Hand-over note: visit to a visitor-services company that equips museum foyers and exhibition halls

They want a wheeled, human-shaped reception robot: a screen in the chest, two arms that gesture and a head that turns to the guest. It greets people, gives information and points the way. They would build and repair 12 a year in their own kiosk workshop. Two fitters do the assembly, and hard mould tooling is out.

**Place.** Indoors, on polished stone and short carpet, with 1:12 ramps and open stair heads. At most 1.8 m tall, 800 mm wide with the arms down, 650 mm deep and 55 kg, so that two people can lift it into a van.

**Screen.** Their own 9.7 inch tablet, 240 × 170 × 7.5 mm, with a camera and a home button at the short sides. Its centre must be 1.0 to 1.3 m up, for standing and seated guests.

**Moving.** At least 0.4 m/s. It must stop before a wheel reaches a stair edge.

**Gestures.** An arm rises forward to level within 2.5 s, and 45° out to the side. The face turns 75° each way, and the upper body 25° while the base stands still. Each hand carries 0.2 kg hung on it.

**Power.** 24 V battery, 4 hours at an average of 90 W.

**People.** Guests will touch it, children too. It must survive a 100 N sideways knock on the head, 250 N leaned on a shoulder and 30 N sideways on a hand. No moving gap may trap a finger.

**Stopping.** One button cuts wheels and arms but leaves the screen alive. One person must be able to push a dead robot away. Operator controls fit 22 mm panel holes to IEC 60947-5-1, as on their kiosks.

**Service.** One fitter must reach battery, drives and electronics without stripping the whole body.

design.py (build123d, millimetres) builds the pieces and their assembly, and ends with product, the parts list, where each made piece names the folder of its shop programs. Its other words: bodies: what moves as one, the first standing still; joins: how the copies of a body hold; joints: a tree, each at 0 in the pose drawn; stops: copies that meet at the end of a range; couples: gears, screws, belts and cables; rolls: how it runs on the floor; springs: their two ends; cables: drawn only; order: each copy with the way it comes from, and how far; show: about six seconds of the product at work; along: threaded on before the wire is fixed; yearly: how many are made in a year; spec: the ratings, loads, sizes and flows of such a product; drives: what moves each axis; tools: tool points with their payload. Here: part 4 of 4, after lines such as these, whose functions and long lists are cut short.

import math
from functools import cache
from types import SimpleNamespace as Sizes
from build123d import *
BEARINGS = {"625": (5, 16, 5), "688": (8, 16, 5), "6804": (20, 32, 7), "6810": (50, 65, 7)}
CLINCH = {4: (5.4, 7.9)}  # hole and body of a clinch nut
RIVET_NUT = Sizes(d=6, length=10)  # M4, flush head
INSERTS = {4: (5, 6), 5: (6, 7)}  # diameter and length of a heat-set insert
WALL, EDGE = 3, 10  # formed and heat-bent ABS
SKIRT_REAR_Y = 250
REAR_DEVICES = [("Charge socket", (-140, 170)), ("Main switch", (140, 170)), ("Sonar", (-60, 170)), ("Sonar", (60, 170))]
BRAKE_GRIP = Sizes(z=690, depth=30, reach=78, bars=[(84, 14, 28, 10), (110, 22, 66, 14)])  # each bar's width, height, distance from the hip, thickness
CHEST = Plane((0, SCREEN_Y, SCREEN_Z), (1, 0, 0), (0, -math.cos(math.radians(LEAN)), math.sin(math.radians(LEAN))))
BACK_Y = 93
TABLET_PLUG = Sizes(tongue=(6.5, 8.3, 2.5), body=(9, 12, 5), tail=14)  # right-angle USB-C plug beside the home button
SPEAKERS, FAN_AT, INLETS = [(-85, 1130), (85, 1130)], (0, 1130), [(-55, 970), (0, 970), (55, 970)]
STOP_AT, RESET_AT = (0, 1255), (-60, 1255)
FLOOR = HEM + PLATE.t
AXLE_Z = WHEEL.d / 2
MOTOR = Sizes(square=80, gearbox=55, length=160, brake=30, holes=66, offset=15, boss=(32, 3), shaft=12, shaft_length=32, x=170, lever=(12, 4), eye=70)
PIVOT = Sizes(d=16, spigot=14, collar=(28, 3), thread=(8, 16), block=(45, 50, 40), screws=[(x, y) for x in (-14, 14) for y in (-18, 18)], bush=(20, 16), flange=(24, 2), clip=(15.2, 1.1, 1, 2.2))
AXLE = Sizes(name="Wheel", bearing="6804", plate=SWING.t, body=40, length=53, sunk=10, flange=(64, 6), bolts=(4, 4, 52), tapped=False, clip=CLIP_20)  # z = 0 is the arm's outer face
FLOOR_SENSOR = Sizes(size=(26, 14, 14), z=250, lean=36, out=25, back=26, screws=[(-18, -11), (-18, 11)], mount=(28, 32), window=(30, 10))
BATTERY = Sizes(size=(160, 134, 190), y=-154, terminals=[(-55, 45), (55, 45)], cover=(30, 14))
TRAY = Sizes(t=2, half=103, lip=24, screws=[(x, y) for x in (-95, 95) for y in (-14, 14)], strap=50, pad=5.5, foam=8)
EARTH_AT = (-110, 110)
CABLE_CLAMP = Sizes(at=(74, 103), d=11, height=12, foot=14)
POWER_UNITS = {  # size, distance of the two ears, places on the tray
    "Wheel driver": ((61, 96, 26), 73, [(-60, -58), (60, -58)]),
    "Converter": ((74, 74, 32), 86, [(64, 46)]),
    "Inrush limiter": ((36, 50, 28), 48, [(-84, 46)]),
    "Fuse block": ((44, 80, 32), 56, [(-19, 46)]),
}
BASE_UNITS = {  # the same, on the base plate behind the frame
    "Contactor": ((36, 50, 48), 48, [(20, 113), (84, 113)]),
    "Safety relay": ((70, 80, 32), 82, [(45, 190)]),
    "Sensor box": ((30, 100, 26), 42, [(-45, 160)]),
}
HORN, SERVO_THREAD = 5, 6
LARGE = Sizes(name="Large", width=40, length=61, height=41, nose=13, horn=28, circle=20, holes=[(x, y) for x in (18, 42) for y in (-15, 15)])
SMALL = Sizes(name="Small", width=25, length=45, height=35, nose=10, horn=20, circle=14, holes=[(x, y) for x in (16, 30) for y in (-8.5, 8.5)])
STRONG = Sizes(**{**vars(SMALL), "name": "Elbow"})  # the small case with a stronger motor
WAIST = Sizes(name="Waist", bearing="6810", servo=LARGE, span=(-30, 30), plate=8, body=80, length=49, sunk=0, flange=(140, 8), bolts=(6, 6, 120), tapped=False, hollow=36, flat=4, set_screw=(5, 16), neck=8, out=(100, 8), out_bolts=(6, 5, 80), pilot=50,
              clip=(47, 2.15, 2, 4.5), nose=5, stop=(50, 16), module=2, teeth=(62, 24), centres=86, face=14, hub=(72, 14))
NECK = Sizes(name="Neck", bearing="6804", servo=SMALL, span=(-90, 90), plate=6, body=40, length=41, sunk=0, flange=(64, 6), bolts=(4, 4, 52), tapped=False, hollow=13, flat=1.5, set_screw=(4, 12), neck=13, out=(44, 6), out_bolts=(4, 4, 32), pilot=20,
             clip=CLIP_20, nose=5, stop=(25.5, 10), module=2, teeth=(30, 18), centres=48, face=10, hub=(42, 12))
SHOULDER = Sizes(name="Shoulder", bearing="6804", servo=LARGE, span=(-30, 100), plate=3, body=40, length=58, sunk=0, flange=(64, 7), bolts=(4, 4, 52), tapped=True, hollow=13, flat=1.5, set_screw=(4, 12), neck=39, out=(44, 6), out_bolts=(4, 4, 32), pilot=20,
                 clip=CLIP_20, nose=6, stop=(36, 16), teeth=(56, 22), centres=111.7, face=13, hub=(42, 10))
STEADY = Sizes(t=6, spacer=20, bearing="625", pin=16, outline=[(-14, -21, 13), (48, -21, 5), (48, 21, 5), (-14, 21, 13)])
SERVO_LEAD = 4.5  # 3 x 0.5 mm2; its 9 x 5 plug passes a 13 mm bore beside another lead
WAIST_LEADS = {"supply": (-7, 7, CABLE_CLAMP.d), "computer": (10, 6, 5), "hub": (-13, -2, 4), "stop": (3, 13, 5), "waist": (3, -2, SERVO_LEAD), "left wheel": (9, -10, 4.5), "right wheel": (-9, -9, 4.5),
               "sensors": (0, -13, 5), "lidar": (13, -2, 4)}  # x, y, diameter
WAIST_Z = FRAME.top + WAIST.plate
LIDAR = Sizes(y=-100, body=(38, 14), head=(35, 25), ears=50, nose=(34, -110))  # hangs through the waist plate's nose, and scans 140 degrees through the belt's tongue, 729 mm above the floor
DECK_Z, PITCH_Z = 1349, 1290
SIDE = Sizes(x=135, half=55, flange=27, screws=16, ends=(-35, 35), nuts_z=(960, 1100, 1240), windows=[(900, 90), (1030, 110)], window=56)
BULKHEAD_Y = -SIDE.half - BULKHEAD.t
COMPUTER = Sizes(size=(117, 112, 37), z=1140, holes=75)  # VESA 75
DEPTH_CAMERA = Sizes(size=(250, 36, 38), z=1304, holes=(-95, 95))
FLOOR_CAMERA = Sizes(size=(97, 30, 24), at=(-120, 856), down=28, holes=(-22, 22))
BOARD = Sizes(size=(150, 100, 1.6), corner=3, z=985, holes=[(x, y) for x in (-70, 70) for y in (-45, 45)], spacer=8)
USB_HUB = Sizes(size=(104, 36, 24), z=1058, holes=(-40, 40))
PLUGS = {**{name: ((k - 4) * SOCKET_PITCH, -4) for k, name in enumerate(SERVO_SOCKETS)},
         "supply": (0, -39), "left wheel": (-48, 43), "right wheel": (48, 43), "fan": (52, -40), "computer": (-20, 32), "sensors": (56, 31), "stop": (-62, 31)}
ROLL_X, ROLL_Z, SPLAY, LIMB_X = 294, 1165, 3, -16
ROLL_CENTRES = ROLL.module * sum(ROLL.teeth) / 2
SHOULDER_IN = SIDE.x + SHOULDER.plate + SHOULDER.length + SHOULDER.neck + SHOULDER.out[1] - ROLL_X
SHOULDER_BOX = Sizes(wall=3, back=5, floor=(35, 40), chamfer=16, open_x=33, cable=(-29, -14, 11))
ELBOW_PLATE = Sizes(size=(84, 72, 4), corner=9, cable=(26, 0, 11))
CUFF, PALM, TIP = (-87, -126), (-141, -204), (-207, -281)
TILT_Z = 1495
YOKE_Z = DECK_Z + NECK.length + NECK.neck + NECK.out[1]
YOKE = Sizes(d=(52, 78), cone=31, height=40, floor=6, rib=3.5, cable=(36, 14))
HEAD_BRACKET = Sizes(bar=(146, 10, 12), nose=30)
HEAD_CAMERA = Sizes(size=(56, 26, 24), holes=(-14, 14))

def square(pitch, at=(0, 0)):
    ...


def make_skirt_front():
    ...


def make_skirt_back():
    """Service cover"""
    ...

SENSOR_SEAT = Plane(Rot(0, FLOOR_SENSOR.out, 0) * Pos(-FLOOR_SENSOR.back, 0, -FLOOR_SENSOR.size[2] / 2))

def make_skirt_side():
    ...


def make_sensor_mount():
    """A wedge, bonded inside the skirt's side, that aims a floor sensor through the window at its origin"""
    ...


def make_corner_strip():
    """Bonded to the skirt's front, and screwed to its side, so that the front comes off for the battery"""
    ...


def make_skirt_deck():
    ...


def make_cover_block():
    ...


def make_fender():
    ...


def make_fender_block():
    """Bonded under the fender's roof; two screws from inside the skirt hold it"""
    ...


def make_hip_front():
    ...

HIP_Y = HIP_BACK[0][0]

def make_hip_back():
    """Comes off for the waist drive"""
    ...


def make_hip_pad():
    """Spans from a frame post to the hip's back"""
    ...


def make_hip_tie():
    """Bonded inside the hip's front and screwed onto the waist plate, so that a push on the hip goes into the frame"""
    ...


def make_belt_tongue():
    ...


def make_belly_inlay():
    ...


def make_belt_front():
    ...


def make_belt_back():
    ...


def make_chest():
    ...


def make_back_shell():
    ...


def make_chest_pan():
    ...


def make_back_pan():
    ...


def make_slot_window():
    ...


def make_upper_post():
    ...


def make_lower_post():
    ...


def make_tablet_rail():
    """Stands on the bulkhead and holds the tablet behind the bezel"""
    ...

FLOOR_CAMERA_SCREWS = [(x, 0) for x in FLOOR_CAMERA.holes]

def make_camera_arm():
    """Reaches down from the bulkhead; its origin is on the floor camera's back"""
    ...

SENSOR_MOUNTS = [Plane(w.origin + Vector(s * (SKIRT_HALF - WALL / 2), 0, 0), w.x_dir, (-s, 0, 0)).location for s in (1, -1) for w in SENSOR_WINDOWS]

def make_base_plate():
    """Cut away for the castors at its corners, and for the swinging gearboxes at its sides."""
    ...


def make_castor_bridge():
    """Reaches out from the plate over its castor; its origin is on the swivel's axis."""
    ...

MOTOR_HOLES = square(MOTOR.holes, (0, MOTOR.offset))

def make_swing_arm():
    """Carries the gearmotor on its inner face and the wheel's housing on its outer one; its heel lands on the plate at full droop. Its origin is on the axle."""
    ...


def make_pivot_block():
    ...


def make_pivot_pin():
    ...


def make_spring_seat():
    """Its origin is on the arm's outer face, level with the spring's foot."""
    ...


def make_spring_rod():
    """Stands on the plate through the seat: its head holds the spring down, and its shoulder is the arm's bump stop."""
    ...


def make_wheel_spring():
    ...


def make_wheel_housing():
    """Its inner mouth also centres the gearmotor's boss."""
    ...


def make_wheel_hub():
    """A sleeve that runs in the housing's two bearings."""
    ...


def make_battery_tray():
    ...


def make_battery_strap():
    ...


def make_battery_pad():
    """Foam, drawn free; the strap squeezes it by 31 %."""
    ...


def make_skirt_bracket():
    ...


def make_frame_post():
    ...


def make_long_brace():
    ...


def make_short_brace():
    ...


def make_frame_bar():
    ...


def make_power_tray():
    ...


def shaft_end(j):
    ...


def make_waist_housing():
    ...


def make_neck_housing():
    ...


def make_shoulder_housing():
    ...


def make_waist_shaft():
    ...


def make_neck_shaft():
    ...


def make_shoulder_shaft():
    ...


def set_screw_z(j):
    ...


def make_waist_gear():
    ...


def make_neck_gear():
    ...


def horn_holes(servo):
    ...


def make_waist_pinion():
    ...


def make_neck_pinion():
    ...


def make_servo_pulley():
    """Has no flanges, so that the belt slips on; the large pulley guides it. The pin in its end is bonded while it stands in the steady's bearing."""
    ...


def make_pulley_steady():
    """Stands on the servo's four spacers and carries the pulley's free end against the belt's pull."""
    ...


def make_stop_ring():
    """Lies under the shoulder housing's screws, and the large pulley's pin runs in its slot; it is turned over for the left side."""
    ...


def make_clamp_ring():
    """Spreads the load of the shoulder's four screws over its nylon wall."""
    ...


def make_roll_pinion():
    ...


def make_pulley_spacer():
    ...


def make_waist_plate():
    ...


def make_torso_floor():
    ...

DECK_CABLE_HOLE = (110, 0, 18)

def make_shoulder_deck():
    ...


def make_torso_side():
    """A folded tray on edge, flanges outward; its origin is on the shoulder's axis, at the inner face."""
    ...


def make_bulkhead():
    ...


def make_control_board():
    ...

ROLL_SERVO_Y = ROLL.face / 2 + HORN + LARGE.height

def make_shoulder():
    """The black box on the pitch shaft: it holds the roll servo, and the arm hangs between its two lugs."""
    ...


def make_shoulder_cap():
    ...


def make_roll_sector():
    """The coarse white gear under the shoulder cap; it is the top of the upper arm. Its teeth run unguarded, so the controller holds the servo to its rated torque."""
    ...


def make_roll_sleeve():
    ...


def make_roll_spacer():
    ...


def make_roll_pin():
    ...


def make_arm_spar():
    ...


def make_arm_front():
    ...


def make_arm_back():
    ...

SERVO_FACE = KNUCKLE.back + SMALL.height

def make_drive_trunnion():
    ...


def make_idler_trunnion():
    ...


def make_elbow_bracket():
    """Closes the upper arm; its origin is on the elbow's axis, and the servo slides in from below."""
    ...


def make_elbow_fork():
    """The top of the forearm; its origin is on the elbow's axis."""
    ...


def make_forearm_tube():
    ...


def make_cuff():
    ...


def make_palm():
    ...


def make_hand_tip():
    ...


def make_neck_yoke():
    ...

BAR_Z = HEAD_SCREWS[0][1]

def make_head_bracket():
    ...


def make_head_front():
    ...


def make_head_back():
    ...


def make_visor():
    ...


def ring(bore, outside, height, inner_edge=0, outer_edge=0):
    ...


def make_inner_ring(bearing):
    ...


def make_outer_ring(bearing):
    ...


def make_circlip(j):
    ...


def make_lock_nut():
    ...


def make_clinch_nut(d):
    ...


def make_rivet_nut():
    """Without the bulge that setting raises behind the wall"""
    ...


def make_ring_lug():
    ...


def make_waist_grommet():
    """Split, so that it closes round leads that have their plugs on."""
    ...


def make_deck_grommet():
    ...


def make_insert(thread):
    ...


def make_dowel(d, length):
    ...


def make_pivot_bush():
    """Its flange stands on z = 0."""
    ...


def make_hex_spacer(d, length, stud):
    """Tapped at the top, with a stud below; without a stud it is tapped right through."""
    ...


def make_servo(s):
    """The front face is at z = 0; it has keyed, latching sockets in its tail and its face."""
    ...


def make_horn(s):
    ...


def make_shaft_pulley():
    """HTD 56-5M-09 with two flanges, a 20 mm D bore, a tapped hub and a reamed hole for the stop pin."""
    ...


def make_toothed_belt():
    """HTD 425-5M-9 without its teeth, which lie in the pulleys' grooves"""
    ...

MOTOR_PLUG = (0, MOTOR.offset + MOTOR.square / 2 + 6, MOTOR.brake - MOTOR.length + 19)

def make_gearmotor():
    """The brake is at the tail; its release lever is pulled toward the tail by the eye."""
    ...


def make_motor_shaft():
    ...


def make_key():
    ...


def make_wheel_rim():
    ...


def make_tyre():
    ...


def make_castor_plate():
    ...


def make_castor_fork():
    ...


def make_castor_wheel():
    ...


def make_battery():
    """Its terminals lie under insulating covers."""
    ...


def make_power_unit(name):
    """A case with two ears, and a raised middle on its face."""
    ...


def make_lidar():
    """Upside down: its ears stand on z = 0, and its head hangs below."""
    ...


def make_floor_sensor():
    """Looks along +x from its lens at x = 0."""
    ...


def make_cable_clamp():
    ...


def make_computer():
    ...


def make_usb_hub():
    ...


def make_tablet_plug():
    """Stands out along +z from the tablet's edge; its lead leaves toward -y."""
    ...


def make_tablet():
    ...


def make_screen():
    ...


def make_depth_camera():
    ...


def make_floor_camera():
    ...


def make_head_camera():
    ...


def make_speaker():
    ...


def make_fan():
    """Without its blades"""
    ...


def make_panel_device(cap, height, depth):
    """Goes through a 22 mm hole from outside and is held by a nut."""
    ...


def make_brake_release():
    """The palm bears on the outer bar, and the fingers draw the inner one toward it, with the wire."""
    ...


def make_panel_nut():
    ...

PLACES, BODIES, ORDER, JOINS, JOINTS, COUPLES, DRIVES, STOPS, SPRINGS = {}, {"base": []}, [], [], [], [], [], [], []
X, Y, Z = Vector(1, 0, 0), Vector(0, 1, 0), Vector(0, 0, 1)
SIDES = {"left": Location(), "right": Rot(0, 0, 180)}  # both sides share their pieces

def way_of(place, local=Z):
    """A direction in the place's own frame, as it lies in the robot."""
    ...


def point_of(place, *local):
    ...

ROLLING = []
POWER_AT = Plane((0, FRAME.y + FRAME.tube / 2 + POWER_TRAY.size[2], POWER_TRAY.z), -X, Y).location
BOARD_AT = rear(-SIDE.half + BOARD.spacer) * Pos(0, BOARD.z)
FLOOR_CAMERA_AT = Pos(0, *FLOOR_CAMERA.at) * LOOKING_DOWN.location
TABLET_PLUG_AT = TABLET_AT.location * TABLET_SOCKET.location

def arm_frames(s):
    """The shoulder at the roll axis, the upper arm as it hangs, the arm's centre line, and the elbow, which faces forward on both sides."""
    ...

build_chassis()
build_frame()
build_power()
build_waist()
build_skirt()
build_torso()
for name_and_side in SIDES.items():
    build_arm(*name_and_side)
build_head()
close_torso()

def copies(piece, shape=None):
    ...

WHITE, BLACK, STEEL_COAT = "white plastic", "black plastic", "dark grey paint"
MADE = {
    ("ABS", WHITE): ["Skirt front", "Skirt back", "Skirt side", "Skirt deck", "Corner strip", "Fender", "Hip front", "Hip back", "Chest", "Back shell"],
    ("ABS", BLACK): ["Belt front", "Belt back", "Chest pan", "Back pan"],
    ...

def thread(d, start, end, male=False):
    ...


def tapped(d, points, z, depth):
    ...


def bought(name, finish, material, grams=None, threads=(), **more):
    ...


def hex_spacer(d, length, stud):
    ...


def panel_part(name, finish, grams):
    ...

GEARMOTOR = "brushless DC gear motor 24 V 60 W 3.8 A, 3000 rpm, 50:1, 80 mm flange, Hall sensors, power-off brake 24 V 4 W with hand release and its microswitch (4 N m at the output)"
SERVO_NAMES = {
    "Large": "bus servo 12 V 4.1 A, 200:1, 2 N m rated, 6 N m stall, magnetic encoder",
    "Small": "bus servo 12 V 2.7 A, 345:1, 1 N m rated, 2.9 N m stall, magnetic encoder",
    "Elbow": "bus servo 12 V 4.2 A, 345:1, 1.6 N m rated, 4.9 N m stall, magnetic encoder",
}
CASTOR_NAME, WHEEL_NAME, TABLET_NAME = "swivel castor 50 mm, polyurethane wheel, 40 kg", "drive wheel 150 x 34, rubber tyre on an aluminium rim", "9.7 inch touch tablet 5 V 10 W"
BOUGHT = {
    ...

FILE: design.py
    **{f"{j.name} circlip": bought(f"circlip DIN 471 {BEARINGS[j.bearing][0]} x {j.clip[2]}", "blackened steel", "spring steel", flexible=True) for j in (WAIST, NECK, SHOULDER, AXLE)},
    "Pivot circlip": bought(f"circlip DIN 471 {PIVOT.d} x {PIVOT.clip[2]}", "blackened steel", "spring steel", flexible=True),
    "Pivot bush": bought("flanged bush of oiled sintered bronze, 16 x 20 x 16, flange 24 x 2", "bronze", "sintered bronze"),
    **{f"{s.name} servo": bought(SERVO_NAMES[s.name], BLACK, "PA6-GF30", grams, tapped(3, s.holes, 0, -SERVO_THREAD) + tapped(3, s.holes, -s.height, SERVO_THREAD)) for s, grams in ((LARGE, 125), (SMALL, 52), (STRONG, 70))},
    **{f"{s.name} horn": bought(SERVO_NAMES[s.name], "aluminium", "aluminium", grams, tapped(3, horn_holes(s), HORN, 0.5 - HORN)) for s, grams in ((LARGE, 10), (SMALL, 5), (STRONG, 5))},
    "Lock nut M4": {"bought": "ISO10511 M4"},
    **{f"Clinch nut M{d}": {"bought": f"CLINCH M{d}"} for d in CLINCH},
    "Rivet nut M4": bought("blind rivet nut M4, 6 x 10, knurled, flush head", "zinc steel", "steel", threads=tapped(4, [(0, 0)], 0, -RIVET_NUT.length)),
    "Ring lug": bought("crimp ring terminal M4", "tin", "copper"),
    "Waist grommet": bought("split grommet 36 mm for nine cables", "black rubber", "rubber"),
    "Deck grommet": bought("cable grommet for an 18 mm hole in 6 mm plate", "black rubber", "rubber"),
    **{f"Insert M{d}": {"bought": f"INSERT M{d}x{length}"} for d, (_, length) in INSERTS.items()},
    "Large washer M8": bought("washer ISO 7093 M8, 24 x 2", "zinc steel", "steel"),
    "Large washer M4": bought("washer ISO 7093 M4, 12 x 1", "zinc steel", "steel"),
    "Spacer M3x8": hex_spacer(3, BOARD.spacer, 0),
    "Spacer M3x20": hex_spacer(3, STEADY.spacer, 8),
    "Spacer M4x35": hex_spacer(4, 35, 6),
    "Spacer M4x45": hex_spacer(4, 45, 6),
    "Key": bought("parallel key DIN 6885 A 4 x 4 x 25", "steel", "steel"),
    "Gearmotor": bought(GEARMOTOR, "#2a3f8f paint", "aluminium", 2300, tapped(5, MOTOR_HOLES, 0, -12)),
    "Motor shaft": bought(GEARMOTOR, "steel", "hardened steel", 52),
    "Wheel rim": bought(WHEEL_NAME, "aluminium", "aluminium", 290),
    "Tyre": bought(WHEEL_NAME, "black rubber", "rubber", 200),
    "Castor plate": bought(CASTOR_NAME, "zinc steel", "steel", 100),
    "Castor fork": bought(CASTOR_NAME, "zinc steel", "steel", 70),
    "Castor wheel": bought(CASTOR_NAME, "grey plastic", "polyurethane", 45),
    "Shaft pulley": bought("timing pulley HTD 56-5M-09, D bore 20, one pin hole", "aluminium", "aluminium", 225, [thread(SHOULDER.set_screw[0], (0, SHOULDER.hub[0] / 2, set_screw_z(SHOULDER)), (0, BEARINGS[SHOULDER.bearing][0] / 2 - SHOULDER.flat, set_screw_z(SHOULDER)))]),
    "Toothed belt": bought("timing belt HTD 425-5M-9", "black rubber", "rubber", 14),
    "Battery": bought("LiFePO4 battery pack 24 V 20 Ah with BMS protection, thermistor, a 60 A fuse inside and covered terminals", "#2f6b3a plastic", "ABS", 5400),
    "Wheel driver": bought("brushless motor driver 24 V 8 A with enable and safe torque off inputs and brake output", BLACK, "aluminium", 180),
    "Converter": bought("DC-DC converter 24 V to 12 V 30 A, 35 A peak", "aluminium", "aluminium", 300),
    "Contactor": bought("DC contactor 50 A with mirror contact, coil 24 V 3 W", BLACK, "PBT-GF30", 160),
    "Inrush limiter": bought("solid-state inrush current limiter 24 V 40 A, 10 A for the first 0.1 s", "aluminium", "aluminium", 70),
    "Fuse block": bought("blade fuse block with two banks and minus bus, 40 A main fuse and five branch fuses", BLACK, "PBT-GF30", 130),
    "Safety relay": bought("safety relay 24 V 2 W, two channels, monitored manual reset with feedback loop, three safety contacts and a signal contact", "#e0b81e plastic", "PA6", 170),
    "Sensor box": bought("passive distribution box for six M8 sensor plugs", BLACK, "PBT-GF30", 90),
    "Lidar": bought("USB laser scanner 5 V 1 W, 360 degrees, 12 m", BLACK, "ABS", 50),
    "Floor sensor": bought("time-of-flight floor sensor 12 V 0.3 W, 0.05 to 1 m, 5 ms, NPN", BLACK, "ABS", 12),
    "Sonar": panel_part("ultrasonic distance switch 22 mm, 12 V 0.4 W, 0.05 to 1 m, NPN", BLACK, 30),
    "Cable clamp": bought("cable clamp for 11 mm, screwed", BLACK, "PA6"),
    "USB hub": bought("powered USB hub 24 V 35 W, four ports of 5 V 2.4 A", "dark grey paint", "aluminium", 150, tapped(4, [(x, 0) for x in USB_HUB.holes], 0, 7)),
    "Tablet plug": bought("right-angle USB-C plug of the tablet's lead", BLACK, "PVC", 4),
    "Computer": bought("fanless mini computer 24 V 25 W, VESA 75", "dark grey paint", "aluminium", 560, tapped(4, square(COMPUTER.holes), 0, 7)),
    "Tablet": bought(TABLET_NAME, BLACK, "aluminium", 390),
    "Screen": bought(TABLET_NAME, "#a4c2f4 plastic", "glass", 80),
    "Depth camera": bought("USB depth camera 5 V 2.5 W", BLACK, "ABS", 310, tapped(4, [(x, 0) for x in DEPTH_CAMERA.holes], 0, 7)),
    "Floor camera": bought("wide-angle USB depth camera, 120 x 90 degrees, 5 V 2.5 W", BLACK, "aluminium", 95, tapped(3, FLOOR_CAMERA_SCREWS, 0, 7)),
    "Head camera": bought("USB camera 1280 x 720 with microphone, 5 V 1 W", BLACK, "ABS", 45, tapped(3, [(x, 0) for x in HEAD_CAMERA.holes], 0, 7)),
    "Speaker": bought("active speaker 66 mm, 5 V 5 W", BLACK, "steel", 130),
    "Fan": bought("fan 60 x 15, 12 V 1.5 W", BLACK, "PBT-GF30", 40),
    "Stop button": panel_part("emergency stop button 22 mm, latching, two normally closed contacts, 24 V 5 A", "#c0281e plastic", 45),
    "Reset button": panel_part("push button 22 mm, normally open, 24 V 2 A", "#2a5fb0 plastic", 30),
    "Main switch": panel_part("rotary main switch 22 mm, 24 V 10 A", BLACK, 50),
    "Charge socket": panel_part("charge socket 22 mm, 29 V 10 A, with two normally closed contacts that the plug opens", "chrome", 35),
    "Brake release": panel_part("squeeze grip on a 22 mm threaded stem, with Bowden cable, 25 mm stroke, springs back", "#e0b81e plastic", 110),
    "Panel nut": bought("panel nut M22 x 1", BLACK, "PA6", threads=tapped(22, [(0, 0)], 0, 4)),
}

# Supply rails. The battery's two leads and the four links of the contactors and limiter are single cores; every other lead is sheathed and has its return in it.
#   24 V battery: its own 60 A fuse, then 10 mm2 to the fuse block, which has the 40 A main fuse, a logic bank, a drive bank and the minus bus. Minus is bonded to the base plate.
#   24 V charge: from the socket through a 10 A fuse in the block, 2 x 1.5 mm2.
#   24 V logic: 5 A fuse and main switch, then the computer (25 W), the USB hub (up to 35 W), the safety relay and both contactors' coils; so the main switch opens both contactors too.
#   24 V drives: from the main fuse through two 50 A contactors and the inrush limiter, all in series, to the drive bank; 10 A fuses for the two wheel drivers, 20 A for the converter.
#     The contactors close on 10 A, at which the limiter charges the drivers' and the converter's capacitors. Nothing bridges either contactor.
#   12 V servos: converter, 30 A (35 A peak; all nine stalled draw 34 A), 2 x 4 mm2 to the control board, which has a fuse for each servo: 5 A, and 3 A for pan and tilt.
#   12 V auxiliary: a 1 A fuse on the board, for fan, floor sensors and sonars.
#   5 V: the hub gives the tablet 2 A and each speaker 1 A. The computer's own ports give 0.5 A at most to each camera, the lidar and the control board, whose logic so lives through a stop.
# Who drives what
#   Each gearmotor (3.8 A, 8 A peak), its Hall sensors, its brake and its release lever's switch: its wheel driver, by one lead; enable, speed, direction and tacho go to and from the control board.
#   The brakes close whenever the drivers lose power or their safe input: 4 N m on each wheel, of which a 1:12 ramp takes 1.7.
#   The yellow squeeze grip at the back of the hip frees both brakes with no power, for as long as it is held: its sheath pushes the left lever and its wire pulls the right one, after 5 mm of slack for the swing arms.
#   The robot then rolls at a push of about 25 N, and each lever's switch keeps its driver disabled until the grip is let go.
#   Each servo has its driver and encoder inside and hangs on the board's bus by a lead of its own: 4.2 A at stall, on a 10 A plug at the board and a 6.5 A plug at the servo, which is the end that is threaded.
#   The servos have no brakes: unpowered arms sink against their gearing.
#   The lidar and the three cameras go to the computer; the head camera's lead ends in a 4-pole 2 mm plug that passes the neck. Floor sensors and sonars go through the sensor box to the board.
#   The skirt has no bumper: the board stops both wheels when a tacho lags its command.
#   The board's own tilt sensor holds the wheels to 0.2 m/s downhill.
#   The safety relay's two channels each run through a contact of the latching stop button, of the charge socket and of the board's watchdog relay, which drops 0.1 s after the last heartbeat.
#   Its first two safety contacts work one contactor each, which cut wheels and servos and leave the computer live; the third feeds both drivers' safe inputs and, through them, the brake coils.
#   Its signal contact tells the board. The drives stay off until the reset button is pressed; both mirror contacts lie in series with that button, so a welded contactor bars the reset.
POWER, SIGNAL = "red rubber", "black rubber"


def run(body, *points, at=Location()):
    """Points of a cable on one body, each a place and a direction."""
    return [[body, point_of(at, *p), way_of(at, Vector(way).normalized())] for p, way in points]


def cable(d, finish, *runs):
    return {"d": d, "finish": finish, "through": [point for part in runs for point in part]}


def terminal(name, u, v, k=0, height=12):
    """A point on a unit of the power tray; u and v run from -1 to 1 between its edges."""
    (width, length, _), _, places = POWER_UNITS[name]
    return point_of(POWER_AT, places[k][0] + u * width / 2, places[k][1] + v * length / 2, height)


def plug(name):
    """Leaves that socket of the control board."""
    return run("torso", (point_of(BOARD_AT, *PLUGS[name], BOARD.size[2] + 1), Y), (point_of(BOARD_AT, *PLUGS[name], 20), Y))


def down_the_waist(name):
    x, y, _ = WAIST_LEADS[name]
    return run("torso", ((x, y, 850), -Z), ((x, y, 800), -Z)) + run("base", ((x, y, 690), -Z))


def over_the_tray(end):
    return run("base", ((end[0] * 0.8, 52, 545), (end[0] / 100, 1, -1)), ((end[0], end[1], 485), -Z), (end, -Z))


def link(d, start, way, end, onward=None):
    """A short lead between two terminals."""
    return cable(d, POWER, run("base", (start, way), (end, onward or way)))


def on_plate(name, u, v, k=0, height=None):
    """A point on a unit of the base plate, on its top unless a height is given; u and v run from -1 to 1 between its edges."""
    (width, length, top), _, places = BASE_UNITS[name]
    return places[k][0] + u * width / 2, places[k][1] + v * length / 2, FLOOR + (height or top)


def relay_top(u, v):
    return on_plate("Safety relay", u, v)


def box_top(v):
    return on_plate("Sensor box", 0, v)


REAR_DEPTH = {"Charge socket": 24, "Main switch": 40, "Sonar": 30}


def base_cables():
    top, (minus, plus) = FLOOR + TRAY.t + BATTERY.size[2] + BATTERY.cover[1] / 2, [(x, BATTERY.y + y + BATTERY.cover[0] / 2) for x, y in BATTERY.terminals]
    fuses = lambda u, v, height=12: terminal("Fuse block", u, v, height=height)
    contactor = lambda k, u, v: on_plate("Contactor", u, v, k)
    lever, eye = MOTOR.x - MOTOR.length + sum(MOTOR.lever), AXLE_Z + MOTOR.eye
    socket, switch, *sonars = [(-u, SKIRT_REAR_Y - REAR_DEPTH[piece], z) for piece, (u, z) in REAR_DEVICES]
    leads = [
        cable(6, POWER, run("base", ((*plus, top), Y), ((24, 65, top), Y), ((21, 104, 280), Z), ((21, 100, 335), Z), (fuses(-0.1, -1), Z))),
        cable(6, SIGNAL, run("base", ((*minus, top), Y), ((8, 65, top), Y), ((11, 104, 280), Z), ((11, 100, 335), Z), (fuses(0.35, -1), Z))),
        cable(3, "green rubber", run("base", (fuses(0.6, -1, 20), -Z), ((0, 120, 300), -Z), ((EARTH_AT[0] + 10, EARTH_AT[1] + 32, FLOOR + 60), -Z), ((EARTH_AT[0], EARTH_AT[1] + 14, FLOOR + 1.5), -Y))),  # to the ring lug
        cable(5, POWER, run("base", (switch, -Y), ((-135, 160, 230), Z), ((-70, 132, 330), (1, 0, 1)), ((0, 135, 405), (1, -0.3, 0.6)), (fuses(0, -0.2, 32), -Y))),
        cable(7, POWER, run("base", (socket, -Y), ((135, 170, 230), Z), ((85, 150, 350), (-1, 0, 1)), ((38, 145, 420), (-1, -0.6, 1)), (fuses(0, 0.4, 32), -Y))),
        cable(4, SIGNAL, run("base", (socket, (0, -1, -0.5)), ((100, 205, 135), (-1, 0, -1)), (relay_top(0.6, 0.6), -Z))),
        cable(4, POWER, run("base", (relay_top(-0.7, 0.3), Z), ((26, 135, 290), (0, -0.3, 1)), (fuses(-0.5, -1, 22), Z))),
        cable(6, POWER, run("base", (fuses(-0.6, -0.55, 32), Y), ((40, 134, 365), -Z), ((38, 112, 265), -Z), ((10, 103, 170), -Z), (contactor(0, -0.4, -0.4), -Z))),
        cable(6, POWER, run("base", (contactor(0, 0.4, -0.4), Z), ((52, 103, FLOOR + 75), X), (contactor(1, -0.4, -0.4), -Z))),
        cable(6, POWER, run("base", (contactor(1, 0.4, -0.4), Z), ((100, 122, 250), Z), ((92, 128, 378), Z), (terminal("Inrush limiter", 0, -0.3, height=28), -Y))),
        link(6, terminal("Inrush limiter", 1, 0.7, height=16), -X, fuses(-1, 0.44, 16)),
        *[cable(4, SIGNAL, run("base", (relay_top(u, -0.7), Z), ((contactor(k, 0, 0)[0], 144, FLOOR + 68), -Y), (contactor(k, 0, 0.5), -Z))) for k, u in enumerate((-0.7, 0.8))],  # coil and mirror contact
        cable(5, SIGNAL, run("base", ((0, HIP_Y - BRAKE_GRIP.depth, BRAKE_GRIP.z), -Y), ((30, 36, 625), (0.4, 0, -1)), ((50, 42, 530), -Z), ((50, 42, 330), -Z), ((50, 62, 215), -Z)), run("left swing arm", ((lever + 24, 22, eye + 6), (-0.3, -1, -0.2)), ((lever, 0, eye), -X))),  # the brake release's sheath
        cable(1.5, "steel", run("left swing arm", ((lever, 0, eye), -X)), run("right swing arm", ((-lever, 0, eye), -X))),  # and its wire
        link(8, fuses(1, 0.6), -X, terminal("Converter", -1, 0.65)),
        link(5, fuses(-0.8, -1), -Z, terminal("Wheel driver", 0.8, 1)),
        link(5, fuses(0.8, -1), -Z, terminal("Wheel driver", -1, 0.7, 1), -X),
    ]
    for k, (side, s) in enumerate(zip(SIDES, (1, -1))):
        x, z = s * (MOTOR.x + MOTOR_PLUG[2]), AXLE_Z + MOTOR_PLUG[1]
        leads.append(cable(7, SIGNAL, run("base", (terminal("Wheel driver", -0.7 * s, -1, k), -Z), ((s * 80, 80, 215), (0, -0.7, -1))), run(f"{side} swing arm", ((x, 25, z + 45), (0, -1, -0.5)), ((x, 0, z), -Z))))
        leads.append(cable(3, SIGNAL, run("base", (relay_top(0.4 * s, 0), Z), ((30 + 35 * s, 165, 200), (s - 1, -1, 3)), (terminal("Wheel driver", 0, -1, k), Z))))  # safe input
    for at, v in zip(SENSOR_MOUNTS, (-0.7, 0.7, -0.4, 0.4)):
        tail = at * SENSOR_SEAT.location * Pos(-FLOOR_SENSOR.size[0], 0, FLOOR_SENSOR.size[2] / 2)
        (x, y, _), (u, w, _) = point_of(tail), box_top(v)
        past_the_frame = [((0.88 * x, -100, 300), Y), ((0.88 * x, 90, 215), (0, 1, -0.6))] if y < 0 else [((0.8 * x, 165, 305), (-x, 60, -60)), ((0.45 * x, 185, 235), (-x, 0, -250))]
        leads.append(cable(3, SIGNAL, run("base", (point_of(tail), way_of(tail, -X)), *past_the_frame, ((u + x / 4, w + 10, 135), (-x, 0, -90)), (box_top(v), -Z))))
    return leads + [cable(3, SIGNAL, run("base", (at, -Y), (box_top(v), -Z))) for at, v in zip(sonars, (-0.12, 0.12))]


COMPUTER_Y = -SIDE.half + 22


def port(x, edge):
    """Leaves a socket in the computer's upper (1) or lower (-1) edge."""
    z = COMPUTER.z + edge * COMPUTER.size[1] / 2
    return run("torso", ((x, COMPUTER_Y, z - 3 * edge), edge * Z), ((x, COMPUTER_Y, z + 8 * edge), edge * Z))


def hub_port(x, edge):
    """Leaves a socket in the hub's upper (1) or lower (-1) edge."""
    y, z = BULKHEAD_Y - USB_HUB.size[2] / 2, USB_HUB.z + edge * USB_HUB.size[1] / 2
    return run("torso", ((x, y, z - 3 * edge), edge * Z), ((x, y, z + 4 * edge), edge * Z))


def trunk_cables():
    stop_button = (STOP_AT[0], BACK_Y - 42, STOP_AT[1])
    leads = [
        cable(CABLE_CLAMP.d, POWER, plug("supply"), run("torso", ((-3, 8, 905), -Z)), down_the_waist("supply"), over_the_tray(terminal("Converter", 0.27, 1))),
        cable(5, POWER, port(40, -1), run("torso", ((40, 10, 1035), (0, 1, -1)), ((25, 28, 930), -Z)), down_the_waist("computer"), over_the_tray(terminal("Fuse block", -0.4, 1))),
        cable(4, POWER, hub_port(-36, -1), run("torso", ((-70, -76, 1005), (-1, 0, -0.5)), ((-102, -56, 985), Y), ((-60, -5, 920), (1, 0, -1))), down_the_waist("hub"), over_the_tray(terminal("Fuse block", 0.4, 1))),
        cable(5, POWER, run("torso", (stop_button, -Y), ((0, 25, 1225), -Z), ((10, 36, 950), -Z)), down_the_waist("stop"), run("base", ((10, 10, 330), -Z), ((52, 130, 175), (0, 1, -1)), (relay_top(0, -0.6), -Z))),
        cable(5, SIGNAL, plug("sensors"), run("torso", ((-52, 12, 985), -Z)), down_the_waist("sensors"), run("base", ((-10, 10, 330), -Z), ((-45, 55, 180), (0, 0.4, -1)), ((-45, 85, FLOOR + 35), (0, 0.3, -1)), (on_plate("Sensor box", 0, -1, height=12), Y))),
        cable(4, SIGNAL, port(0, -1), run("torso", ((4, 8, 1040), (0, 1, -1)), ((16, 20, 930), -Z)), down_the_waist("lidar"), run("base", ((35, -45, 660), (0.5, -1, 0)), ((52, -92, 715), Z), ((50, -92, WAIST_Z - 6), Z), ((LIDAR.body[0] / 2, LIDAR.y + 10, WAIST_Z + 9), -X))),
        cable(SERVO_LEAD, SIGNAL, plug("waist"), run("torso", ((14, -3, 955), -Z)), down_the_waist("waist"), run("base", ((50, -3, 655), X), ((135, -5, 675), (1, 0, 1)), ((163, -5.5, 745), Z), ((141, -5.5, 767.5), -X), ((131, -5.5, 767.5), -X))),
        cable(4, SIGNAL, plug("stop"), run("torso", ((56, 20, 1060), Z), ((36, 22, 1225), Z), (stop_button, (-0.5, 1, 0)))),
        cable(3, SIGNAL, run("torso", (stop_button, -Y), ((RESET_AT[0] / 2, BACK_Y - 62, RESET_AT[1]), -X), ((RESET_AT[0], BACK_Y - 42, RESET_AT[1]), Y))),
    ]
    for k, (side, s) in enumerate(zip(SIDES, (1, -1))):
        end = terminal("Wheel driver", -s, 0.6, k)
        leads.append(cable(4.5, SIGNAL, plug(f"{side} wheel"), run("torso", ((s * 38, -2, 995), -Z)), down_the_waist(f"{side} wheel"), run("base", ((s * 85, 45, 545), (s, 1, -1)), ((s * 116, 95, 480), -Z), ((s * 116, 100, 380), -Z), (end, -s * X))))
    return leads


def arm_cables(side, s):
    shoulder, upper = f"{side} shoulder", f"{side} upper arm"
    at, arm, limb, elbow = arm_frames(s)
    servo_x, servo_tail = SIDE.x + SHOULDER.plate + LARGE.height / 2, PITCH_Z - SHOULDER.centres - LARGE.length + LARGE.nose
    roll_y, roll_tail, pitch_z = ROLL_SERVO_Y - LARGE.height / 2, ROLL_CENTRES + LARGE.length - LARGE.nose, PITCH_Z - ROLL_Z
    (x, y, _), horn_side = SHOULDER_BOX.cable, way_of(s, X)[0]
    through_the_shaft = lambda v: run("torso", ((72, 3 * v, 1050), Z), ((72, 2 * v, 1260), Z), ((96, v, PITCH_Z), X), at=s) + run(shoulder, ((SHOULDER_IN + 4, v, pitch_z), X), at=at)
    return [
        cable(SERVO_LEAD, SIGNAL, plug(f"{side} pitch"), run("torso", ((95, 0, 1000), (1, 0, 0.6)), ((137, 0, 1035), (1, 0, 1)), ((servo_x, 5.5, 1100), Z), ((servo_x, 5.5, servo_tail + 3), Z), at=s)),
        cable(SERVO_LEAD, SIGNAL, plug(f"{side} roll"), through_the_shaft(2.6),
              run(shoulder, ((-31, 5, pitch_z + 14), (0.3, 0.3, 1)), ((-18, 18, roll_tail + 22), (1, 1, 0)), ((-5.5, roll_y, roll_tail + 5), -Z), ((-5.5, roll_y, roll_tail - 3), -Z), at=at)),
        cable(SERVO_LEAD, SIGNAL, plug(f"{side} elbow"), through_the_shaft(-2.6),
              run(shoulder, ((x - 2, y + 2, pitch_z - 10), (0.4, -0.6, -1)), ((x, y - 4, 70), -Z), ((x, y, 36), -Z), ((x - 19, y - 2, 6), -Z), at=at),  # the bow is slack for the roll
              run(upper, ((-8, -17, -22), (0.6, 0, -1)), ((-4, -24, -60), -Z), ((22 * horn_side, -20, -110), (0.4 * horn_side, 0.3, -1)), ((ELBOW_PLATE.cable[0] * horn_side, 0, -185), -Z), at=limb),
              run(upper, ((ELBOW_PLATE.cable[0] + 3, 0, 42), -Z), ((SERVO_FACE, 0, 28), -X), ((SERVO_FACE - 3, 0, 28), -X), at=elbow)),
    ]


def head_cables():
    x, _, _ = DECK_CABLE_HOLE
    pan_tail, pan_z = NECK.centres + SMALL.length - SMALL.nose, DECK_Z + SMALL.height / 2
    low, tilt_x = DECK_Z + shaft_end(NECK) - 4, SERVO_FACE - SMALL.height / 2
    return [
        cable(SERVO_LEAD, SIGNAL, plug("pan"), run("torso", ((24, 2, 1020), (0.4, 0, 1)), ((62, 14, 1200), Z), ((86, 16, 1310), (0.3, -0.2, 1)), ((x, 2, DECK_Z - 3), Z), ((x - 21, 5.5, pan_z), -X), ((pan_tail - 3, 5.5, pan_z), -X))),
        cable(SERVO_LEAD, SIGNAL, plug("tilt"), run("torso", ((-18, 2, 1020), Z), ((-10, 6, 1230), Z), ((0, 2.6, low), Z)), run("neck", ((0, 2.6, YOKE_Z + 4), Z), ((tilt_x, 5.5, TILT_Z - SMALL.length + SMALL.nose + 3), Z))),
        cable(4, SIGNAL, port(0, 1), run("torso", ((0, -2.6, low), Z)), run("neck", ((0, -2.6, YOKE_Z + 4), Z), ((0, -17, YOKE_Z + YOKE.cable[0]), (0, -1, 0.7)), ((-12, -33, TILT_Z - 37), (-1, -0.6, 0.6))),  # the bow is slack for the tilt
              run("head", ((-52, -42, TILT_Z + 4), Z), ((-HEAD_CAMERA.size[0] / 2, -HEAD_BRACKET.nose - 10, TILT_Z + BAR_Z), X))),
    ]


def torso_cables():
    inside = BACK_Y - WALL
    return [
        cable(4, SIGNAL, port(20, -1), run("torso", ((20, -30, 1045), (0.3, 0, -1)), ((point_of(BOARD_AT, *PLUGS["computer"], 6)), (-0.2, -0.5, -1)))),
        cable(4, SIGNAL, port(20, 1), run("torso", ((20, -57, 1245), -Y), ((20, -78, 1268), Z), ((20, -78, DEPTH_CAMERA.z - DEPTH_CAMERA.size[1] / 2), Z))),
        cable(4, SIGNAL, port(-40, -1), run("torso", ((-102, -56, 1055), -Y), ((-100, -100, 985), -Z), ((-68, -115, 880), -Z), (point_of(FLOOR_CAMERA_AT, -FLOOR_CAMERA.size[0] / 2, 0, 10), X))),
        cable(4, SIGNAL, hub_port(0, -1), run("torso", ((-40, -84, 1012), -X), ((-104, -56, 1015), Y), ((-60, -30, 1045), (1, 0, 0.5)), ((-20, COMPUTER_Y, COMPUTER.z - COMPUTER.size[1] / 2 + 3), Z))),
        cable(4, SIGNAL, hub_port(36, -1), run("torso", ((75, -80, 1015), X), ((122, -100, 1090), Z), (point_of(TABLET_PLUG_AT, 0, -TABLET_PLUG.tail, TABLET_PLUG.body[0] / 2), CHEST.z_dir))),
        *[cable(3, SIGNAL, hub_port(s * 36, 1), run("torso", ((s * 52, -95, 1125), (s * 0.5, 0, 1)), ((s * 90, -92, 1150), s * X), ((s * 106, -56, 1150), Y), ((s * 95, 20, 1172), (-s * 0.3, 1, 0.2)), ((s * 85, inside - 24, 1152), (0, 0.5, -1)))) for s in (1, -1)],
        cable(3, SIGNAL, plug("fan"), run("torso", ((-40, 40, 980), (0, 1, 1)), ((-15, inside - 8, FAN_AT[1] - 30), Z))),
    ]


CABLES = base_cables() + trunk_cables() + [lead for pair in SIDES.items() for lead in arm_cables(*pair)] + head_cables() + torso_cables()

HANDS = [point_of(arm_frames(s)[3] * s, 15, 0, TIP[1] + 10) for s in SIDES.values()]

if __name__ == "__main__":
    assembly = Compound(children=[
        PLACES["Base plate"][0] * make_base_plate(),  # Base plate-1
        *copies("Castor bridge", make_castor_bridge()),  # Castor bridge
        *copies("Castor plate", make_castor_plate()),  # Castor plate
        *copies("Castor fork", make_castor_fork()),  # Castor fork
        *copies("Castor wheel", make_castor_wheel()),  # Castor wheel
        *copies("Swing arm", make_swing_arm()),  # Swing arm
        *copies("Pivot pin", make_pivot_pin()),  # Pivot pin
        *copies("Large washer M8", ring(8.4, 24, 2)),  # Large washer M8
        *copies("Pivot block", make_pivot_block()),  # Pivot block
        *copies("Pivot bush", make_pivot_bush()),  # Pivot bush
        *copies("Pivot circlip", make_circlip(PIVOT)),  # Pivot circlip
        *copies("Spring seat", make_spring_seat()),  # Spring seat
        *copies("Spring rod", make_spring_rod()),  # Spring rod
        *copies("Wheel spring", make_wheel_spring()),  # Wheel spring
        *copies("Wheel housing", make_wheel_housing()),  # Wheel housing
        *copies("Gearmotor", make_gearmotor()),  # Gearmotor
        *copies("Motor shaft", make_motor_shaft()),  # Motor shaft
        *copies("Key", make_key()),  # Key
        *copies("Wheel hub", make_wheel_hub()),  # Wheel hub
        *copies("Wheel circlip", make_circlip(AXLE)),  # Wheel circlip
        *copies("Wheel rim", make_wheel_rim()),  # Wheel rim
        *copies("Tyre", make_tyre()),  # Tyre
        *copies("Skirt bracket", make_skirt_bracket()),  # Skirt bracket
        *copies("Clinch nut M4", make_clinch_nut(4)),  # Clinch nut M4
        *copies("Frame post", make_frame_post()),  # Frame post
        *copies("Long brace", make_long_brace()),  # Long brace
        *copies("Frame bar", make_frame_bar()),  # Frame bar
        *copies("Short brace", make_short_brace()),  # Short brace
        *copies("Rivet nut M4", make_rivet_nut()),  # Rivet nut M4
        PLACES["Ring lug"][0] * make_ring_lug(),  # Ring lug-1
        PLACES["Safety relay"][0] * make_power_unit("Safety relay"),  # Safety relay-1
        PLACES["Sensor box"][0] * make_power_unit("Sensor box"),  # Sensor box-1
        PLACES["Battery tray"][0] * make_battery_tray(),  # Battery tray-1
        PLACES["Battery"][0] * make_battery(),  # Battery-1
        PLACES["Battery strap"][0] * make_battery_strap(),  # Battery strap-1
        PLACES["Battery pad"][0] * make_battery_pad(),  # Battery pad-1
        PLACES["Power tray"][0] * make_power_tray(),  # Power tray-1
        *copies("Wheel driver", make_power_unit("Wheel driver")),  # Wheel driver
        PLACES["Converter"][0] * make_power_unit("Converter"),  # Converter-1
        *copies("Contactor", make_power_unit("Contactor")),  # Contactor
        PLACES["Inrush limiter"][0] * make_power_unit("Inrush limiter"),  # Inrush limiter-1
        PLACES["Fuse block"][0] * make_power_unit("Fuse block"),  # Fuse block-1
        PLACES["Cable clamp"][0] * make_cable_clamp(),  # Cable clamp-1
        PLACES["Waist plate"][0] * make_waist_plate(),  # Waist plate-1
        PLACES["Waist housing"][0] * make_waist_housing(),  # Waist housing-1
        *copies("Bearing 6810 outer", make_outer_ring("6810")),  # Bearing 6810 outer
        *copies("Bearing 6810 inner", make_inner_ring("6810")),  # Bearing 6810 inner
        *copies("Large servo", make_servo(LARGE)),  # Large servo
        *copies("Large horn", make_horn(LARGE)),  # Large horn
        PLACES["Waist shaft"][0] * make_waist_shaft(),  # Waist shaft-1
        PLACES["Waist gear"][0] * make_waist_gear(),  # Waist gear-1
        *copies("Insert M4", make_insert(4)),  # Insert M4
        *copies("Insert M5", make_insert(5)),  # Insert M5
        *copies("Dowel 4x8", make_dowel(4, 8)),  # Dowel 4x8
        *copies("Dowel 5x10", make_dowel(5, 10)),  # Dowel 5x10
        *copies("Dowel 5x16", make_dowel(5, 16)),  # Dowel 5x16
        PLACES["Waist circlip"][0] * make_circlip(WAIST),  # Waist circlip-1
        PLACES["Waist pinion"][0] * make_waist_pinion(),  # Waist pinion-1
        *copies("Spacer M4x45", make_hex_spacer(4, 45, 6)),  # Spacer M4x45
        PLACES["Lidar"][0] * make_lidar(),  # Lidar-1
        PLACES["Skirt front"][0] * make_skirt_front(),  # Skirt front-1
        *copies("Skirt side", make_skirt_side()),  # Skirt side
        *copies("Corner strip", make_corner_strip()),  # Corner strip
        *copies("Fender", make_fender()),  # Fender
        *copies("Fender block", make_fender_block()),  # Fender block
        *copies("Cover block", make_cover_block()),  # Cover block
        *copies("Sensor mount", make_sensor_mount()),  # Sensor mount
        *copies("Floor sensor", make_floor_sensor()),  # Floor sensor
        PLACES["Skirt deck"][0] * make_skirt_deck(),  # Skirt deck-1
        PLACES["Hip front"][0] * make_hip_front(),  # Hip front-1
        PLACES["Belt tongue"][0] * make_belt_tongue(),  # Belt tongue-1
        *copies("Hip tie", make_hip_tie()),  # Hip tie
        PLACES["Hip back"][0] * make_hip_back(),  # Hip back-1
        *copies("Hip pad", make_hip_pad()),  # Hip pad
        PLACES["Belt front"][0] * make_belt_front(),  # Belt front-1
        PLACES["Belt back"][0] * make_belt_back(),  # Belt back-1
        PLACES["Skirt back"][0] * make_skirt_back(),  # Skirt back-1
        PLACES["Charge socket"][0] * make_panel_device(20, 12, REAR_DEPTH["Charge socket"]),  # Charge socket-1
        *copies("Panel nut", make_panel_nut()),  # Panel nut
        PLACES["Main switch"][0] * make_panel_device(24, 16, REAR_DEPTH["Main switch"]),  # Main switch-1
        *copies("Sonar", make_panel_device(20, 12, REAR_DEPTH["Sonar"])),  # Sonar
        PLACES["Brake release"][0] * make_brake_release(),  # Brake release-1
        PLACES["Torso floor"][0] * make_torso_floor(),  # Torso floor-1
        PLACES["Waist grommet"][0] * make_waist_grommet(),  # Waist grommet-1
        *copies("Torso side", make_torso_side()),  # Torso side
        *copies("Shoulder housing", make_shoulder_housing()),  # Shoulder housing
        *copies("Stop ring", make_stop_ring()),  # Stop ring
        *copies("Shoulder shaft", make_shoulder_shaft()),  # Shoulder shaft
        *copies("Pulley spacer", make_pulley_spacer()),  # Pulley spacer
        *copies("Shaft pulley", make_shaft_pulley()),  # Shaft pulley
        *copies("Shoulder circlip", make_circlip(SHOULDER)),  # Shoulder circlip
        *copies("Servo pulley", make_servo_pulley()),  # Servo pulley
        *copies("Toothed belt", make_toothed_belt()),  # Toothed belt
        *copies("Spacer M3x20", make_hex_spacer(3, STEADY.spacer, 8)),  # Spacer M3x20
        *copies("Pulley steady", make_pulley_steady()),  # Pulley steady
        PLACES["Shoulder deck"][0] * make_shoulder_deck(),  # Shoulder deck-1
        PLACES["Deck grommet"][0] * make_deck_grommet(),  # Deck grommet-1
        PLACES["Neck housing"][0] * make_neck_housing(),  # Neck housing-1
        *copies("Bearing 6804 outer", make_outer_ring("6804")),  # Bearing 6804 outer
        *copies("Bearing 6804 inner", make_inner_ring("6804")),  # Bearing 6804 inner
        *copies("Small servo", make_servo(SMALL)),  # Small servo
        *copies("Small horn", make_horn(SMALL)),  # Small horn
        PLACES["Neck shaft"][0] * make_neck_shaft(),  # Neck shaft-1
        PLACES["Neck gear"][0] * make_neck_gear(),  # Neck gear-1
        PLACES["Neck circlip"][0] * make_circlip(NECK),  # Neck circlip-1
        PLACES["Neck pinion"][0] * make_neck_pinion(),  # Neck pinion-1
        PLACES["Bulkhead"][0] * make_bulkhead(),  # Bulkhead-1
        PLACES["Computer"][0] * make_computer(),  # Computer-1
        *copies("Spacer M3x8", make_hex_spacer(3, BOARD.spacer, 0)),  # Spacer M3x8
        PLACES["Control board"][0] * make_control_board(),  # Control board-1
        PLACES["Depth camera"][0] * make_depth_camera(),  # Depth camera-1
        PLACES["Camera arm"][0] * make_camera_arm(),  # Camera arm-1
        PLACES["Floor camera"][0] * make_floor_camera(),  # Floor camera-1
        PLACES["USB hub"][0] * make_usb_hub(),  # USB hub-1
        *copies("Tablet rail", make_tablet_rail()),  # Tablet rail
        PLACES["Tablet"][0] * make_tablet(),  # Tablet-1
        PLACES["Screen"][0] * make_screen(),  # Screen-1
        PLACES["Tablet plug"][0] * make_tablet_plug(),  # Tablet plug-1
        *copies("Spacer M4x35", make_hex_spacer(4, 35, 6)),  # Spacer M4x35
        *copies("Shoulder", make_shoulder()),  # Shoulder
        *copies("Clamp ring", make_clamp_ring()),  # Clamp ring
        *copies("Roll pinion", make_roll_pinion()),  # Roll pinion
        *copies("Roll sector", make_roll_sector()),  # Roll sector
        *copies("Bearing 688 outer", make_outer_ring("688")),  # Bearing 688 outer
        *copies("Bearing 688 inner", make_inner_ring("688")),  # Bearing 688 inner
        *copies("Arm spar", make_arm_spar()),  # Arm spar
        *copies("Elbow bracket", make_elbow_bracket()),  # Elbow bracket
        *copies("Lock nut M4", make_lock_nut()),  # Lock nut M4
        *copies("Elbow servo", make_servo(STRONG)),  # Elbow servo
        *copies("Elbow horn", make_horn(STRONG)),  # Elbow horn
        *copies("Elbow fork", make_elbow_fork()),  # Elbow fork
        *copies("Bearing 625 outer", make_outer_ring("625")),  # Bearing 625 outer
        *copies("Bearing 625 inner", make_inner_ring("625")),  # Bearing 625 inner
        *copies("Drive trunnion", make_drive_trunnion()),  # Drive trunnion
        *copies("Idler trunnion", make_idler_trunnion()),  # Idler trunnion
        *copies("Forearm tube", make_forearm_tube()),  # Forearm tube
        *copies("Cuff", make_cuff()),  # Cuff
        *copies("Palm", make_palm()),  # Palm
        *copies("Hand tip", make_hand_tip()),  # Hand tip
        *copies("Roll spacer", make_roll_spacer()),  # Roll spacer
        *copies("Roll sleeve", make_roll_sleeve()),  # Roll sleeve
        *copies("Roll pin", make_roll_pin()),  # Roll pin
        *copies("Large washer M4", ring(4.3, 12, 1)),  # Large washer M4
        *copies("Arm front", make_arm_front()),  # Arm front
        *copies("Arm back", make_arm_back()),  # Arm back
        *copies("Shoulder cap", make_shoulder_cap()),  # Shoulder cap
        PLACES["Neck yoke"][0] * make_neck_yoke(),  # Neck yoke-1
        PLACES["Head bracket"][0] * make_head_bracket(),  # Head bracket-1
        PLACES["Head camera"][0] * make_head_camera(),  # Head camera-1
        PLACES["Head front"][0] * make_head_front(),  # Head front-1
        PLACES["Visor"][0] * make_visor(),  # Visor-1
        PLACES["Head back"][0] * make_head_back(),  # Head back-1
        PLACES["Chest"][0] * make_chest(),  # Chest-1
        PLACES["Slot window"][0] * make_slot_window(),  # Slot window-1
        PLACES["Belly inlay"][0] * make_belly_inlay(),  # Belly inlay-1
        *copies("Upper post", make_upper_post()),  # Upper post
        *copies("Lower post", make_lower_post()),  # Lower post
        PLACES["Chest pan"][0] * make_chest_pan(),  # Chest pan-1
        PLACES["Back shell"][0] * make_back_shell(),  # Back shell-1
        PLACES["Back pan"][0] * make_back_pan(),  # Back pan-1
        *copies("Speaker", make_speaker()),  # Speaker
        PLACES["Fan"][0] * make_fan(),  # Fan-1
        PLACES["Stop button"][0] * make_panel_device(38, 24, 42),  # Stop button-1
        PLACES["Reset button"][0] * make_panel_device(20, 12, 42),  # Reset button-1
        *copies("Button screw M3x8"),  # Button screw M3x8
        *copies("Button screw M4x10"),  # Button screw M4x10
        *copies("Button screw M4x12"),  # Button screw M4x12
        *copies("Button screw M4x16"),  # Button screw M4x16
        *copies("Button screw M4x25"),  # Button screw M4x25
        *copies("Button screw M4x30"),  # Button screw M4x30
        *copies("Button screw M4x8"),  # Button screw M4x8
        *copies("Screw M3x10"),  # Screw M3x10
        *copies("Screw M3x12"),  # Screw M3x12
        *copies("Screw M3x6"),  # Screw M3x6
        *copies("Screw M3x8"),  # Screw M3x8
        *copies("Screw M4x10"),  # Screw M4x10
        *copies("Screw M4x12"),  # Screw M4x12
        *copies("Screw M4x16"),  # Screw M4x16
        *copies("Screw M4x30"),  # Screw M4x30
        *copies("Screw M4x8"),  # Screw M4x8
        *copies("Screw M5x10"),  # Screw M5x10
        *copies("Screw M5x14"),  # Screw M5x14
        *copies("Screw M5x16"),  # Screw M5x16
        *copies("Screw M5x50"),  # Screw M5x50
        *copies("Screw M5x8"),  # Screw M5x8
        *copies("Screw M6x12"),  # Screw M6x12
        *copies("Screw M6x16"),  # Screw M6x16
        *copies("Screw M6x20"),  # Screw M6x20
        *copies("Screw M8x16"),  # Screw M8x16
        *copies("Set screw M4x12"),  # Set screw M4x12
        *copies("Set screw M5x16"),  # Set screw M5x16
        *copies("Tapping screw 2.9x13"),  # Tapping screw 2.9x13
        *copies("Tapping screw 2.9x9.5"),  # Tapping screw 2.9x9.5
        *copies("Tapping screw 3.5x19"),  # Tapping screw 3.5x19
        *copies("Tapping screw 3.5x25"),  # Tapping screw 3.5x25
        *copies("Tapping screw 4.2x13"),  # Tapping screw 4.2x13
        *copies("Tapping screw 4.2x16"),  # Tapping screw 4.2x16
        *copies("White screw M4x8"),  # White screw M4x8
    ])

product = {
    "name": "Wheeled humanoid reception robot",
    "yearly": 12,
    "pieces": {**{piece: {"folder": piece.lower().replace(" ", "_"), "material": material, "finish": finish} for (material, finish), pieces in MADE.items() for piece in pieces}, **BOUGHT},
    "bodies": BODIES,
    "joins": JOINS,
    "joints": JOINTS,
    "stops": STOPS,
    "springs": SPRINGS,
    "couples": COUPLES,
    "drives": DRIVES,
    "rolls": {"along": [0, -1, 0], "wheels": ROLLING},
    # The hands don't grip: the payload is something hung on them.
    "tools": [{"on": f"Hand tip-{k}", "at": at, "payload_kg": 0.2} for k, at in enumerate(HANDS, 1)],
    "cables": CABLES,
    "order": ORDER,
    "show": [
        {"move": {"roll": 400}, "seconds": 1.2},
        {"move": {"head tilt": 15, "right shoulder pitch": 70, "right elbow": 80, "right shoulder roll": 10}, "seconds": 1.5},
        {"move": {"head tilt": 0, "right shoulder roll": 40, "right elbow": 55}, "seconds": 0.8},
        {"move": {"waist": 25, "head pan": 50, "left shoulder pitch": 55, "left shoulder roll": 40, "left elbow": 25, "right shoulder pitch": 0, "right shoulder roll": 0, "right elbow": 0}, "seconds": 1.6},
        {"move": {"waist": 0, "head pan": 0, "left shoulder pitch": 0, "left shoulder roll": 0, "left elbow": 0}, "seconds": 1.4},
    ],
    "spec": {
        "size": [712, 575, 1610],
        "grams": 44000,
        "volts": 24,
        "watts": 90,
        "run_hours": 4,
        "loads": [  # for strength: a guest knocks the head, leans on a shoulder or pushes a hand aside
            {"on": "Head front-1", "newtons": 100, "way": [1, 0, 0]},
            {"on": "Shoulder-1", "newtons": 250, "way": [0, 0, -1]},
            {"on": "Hand tip-1", "newtons": 30, "way": [1, 0, 0]},
        ],
    },
}
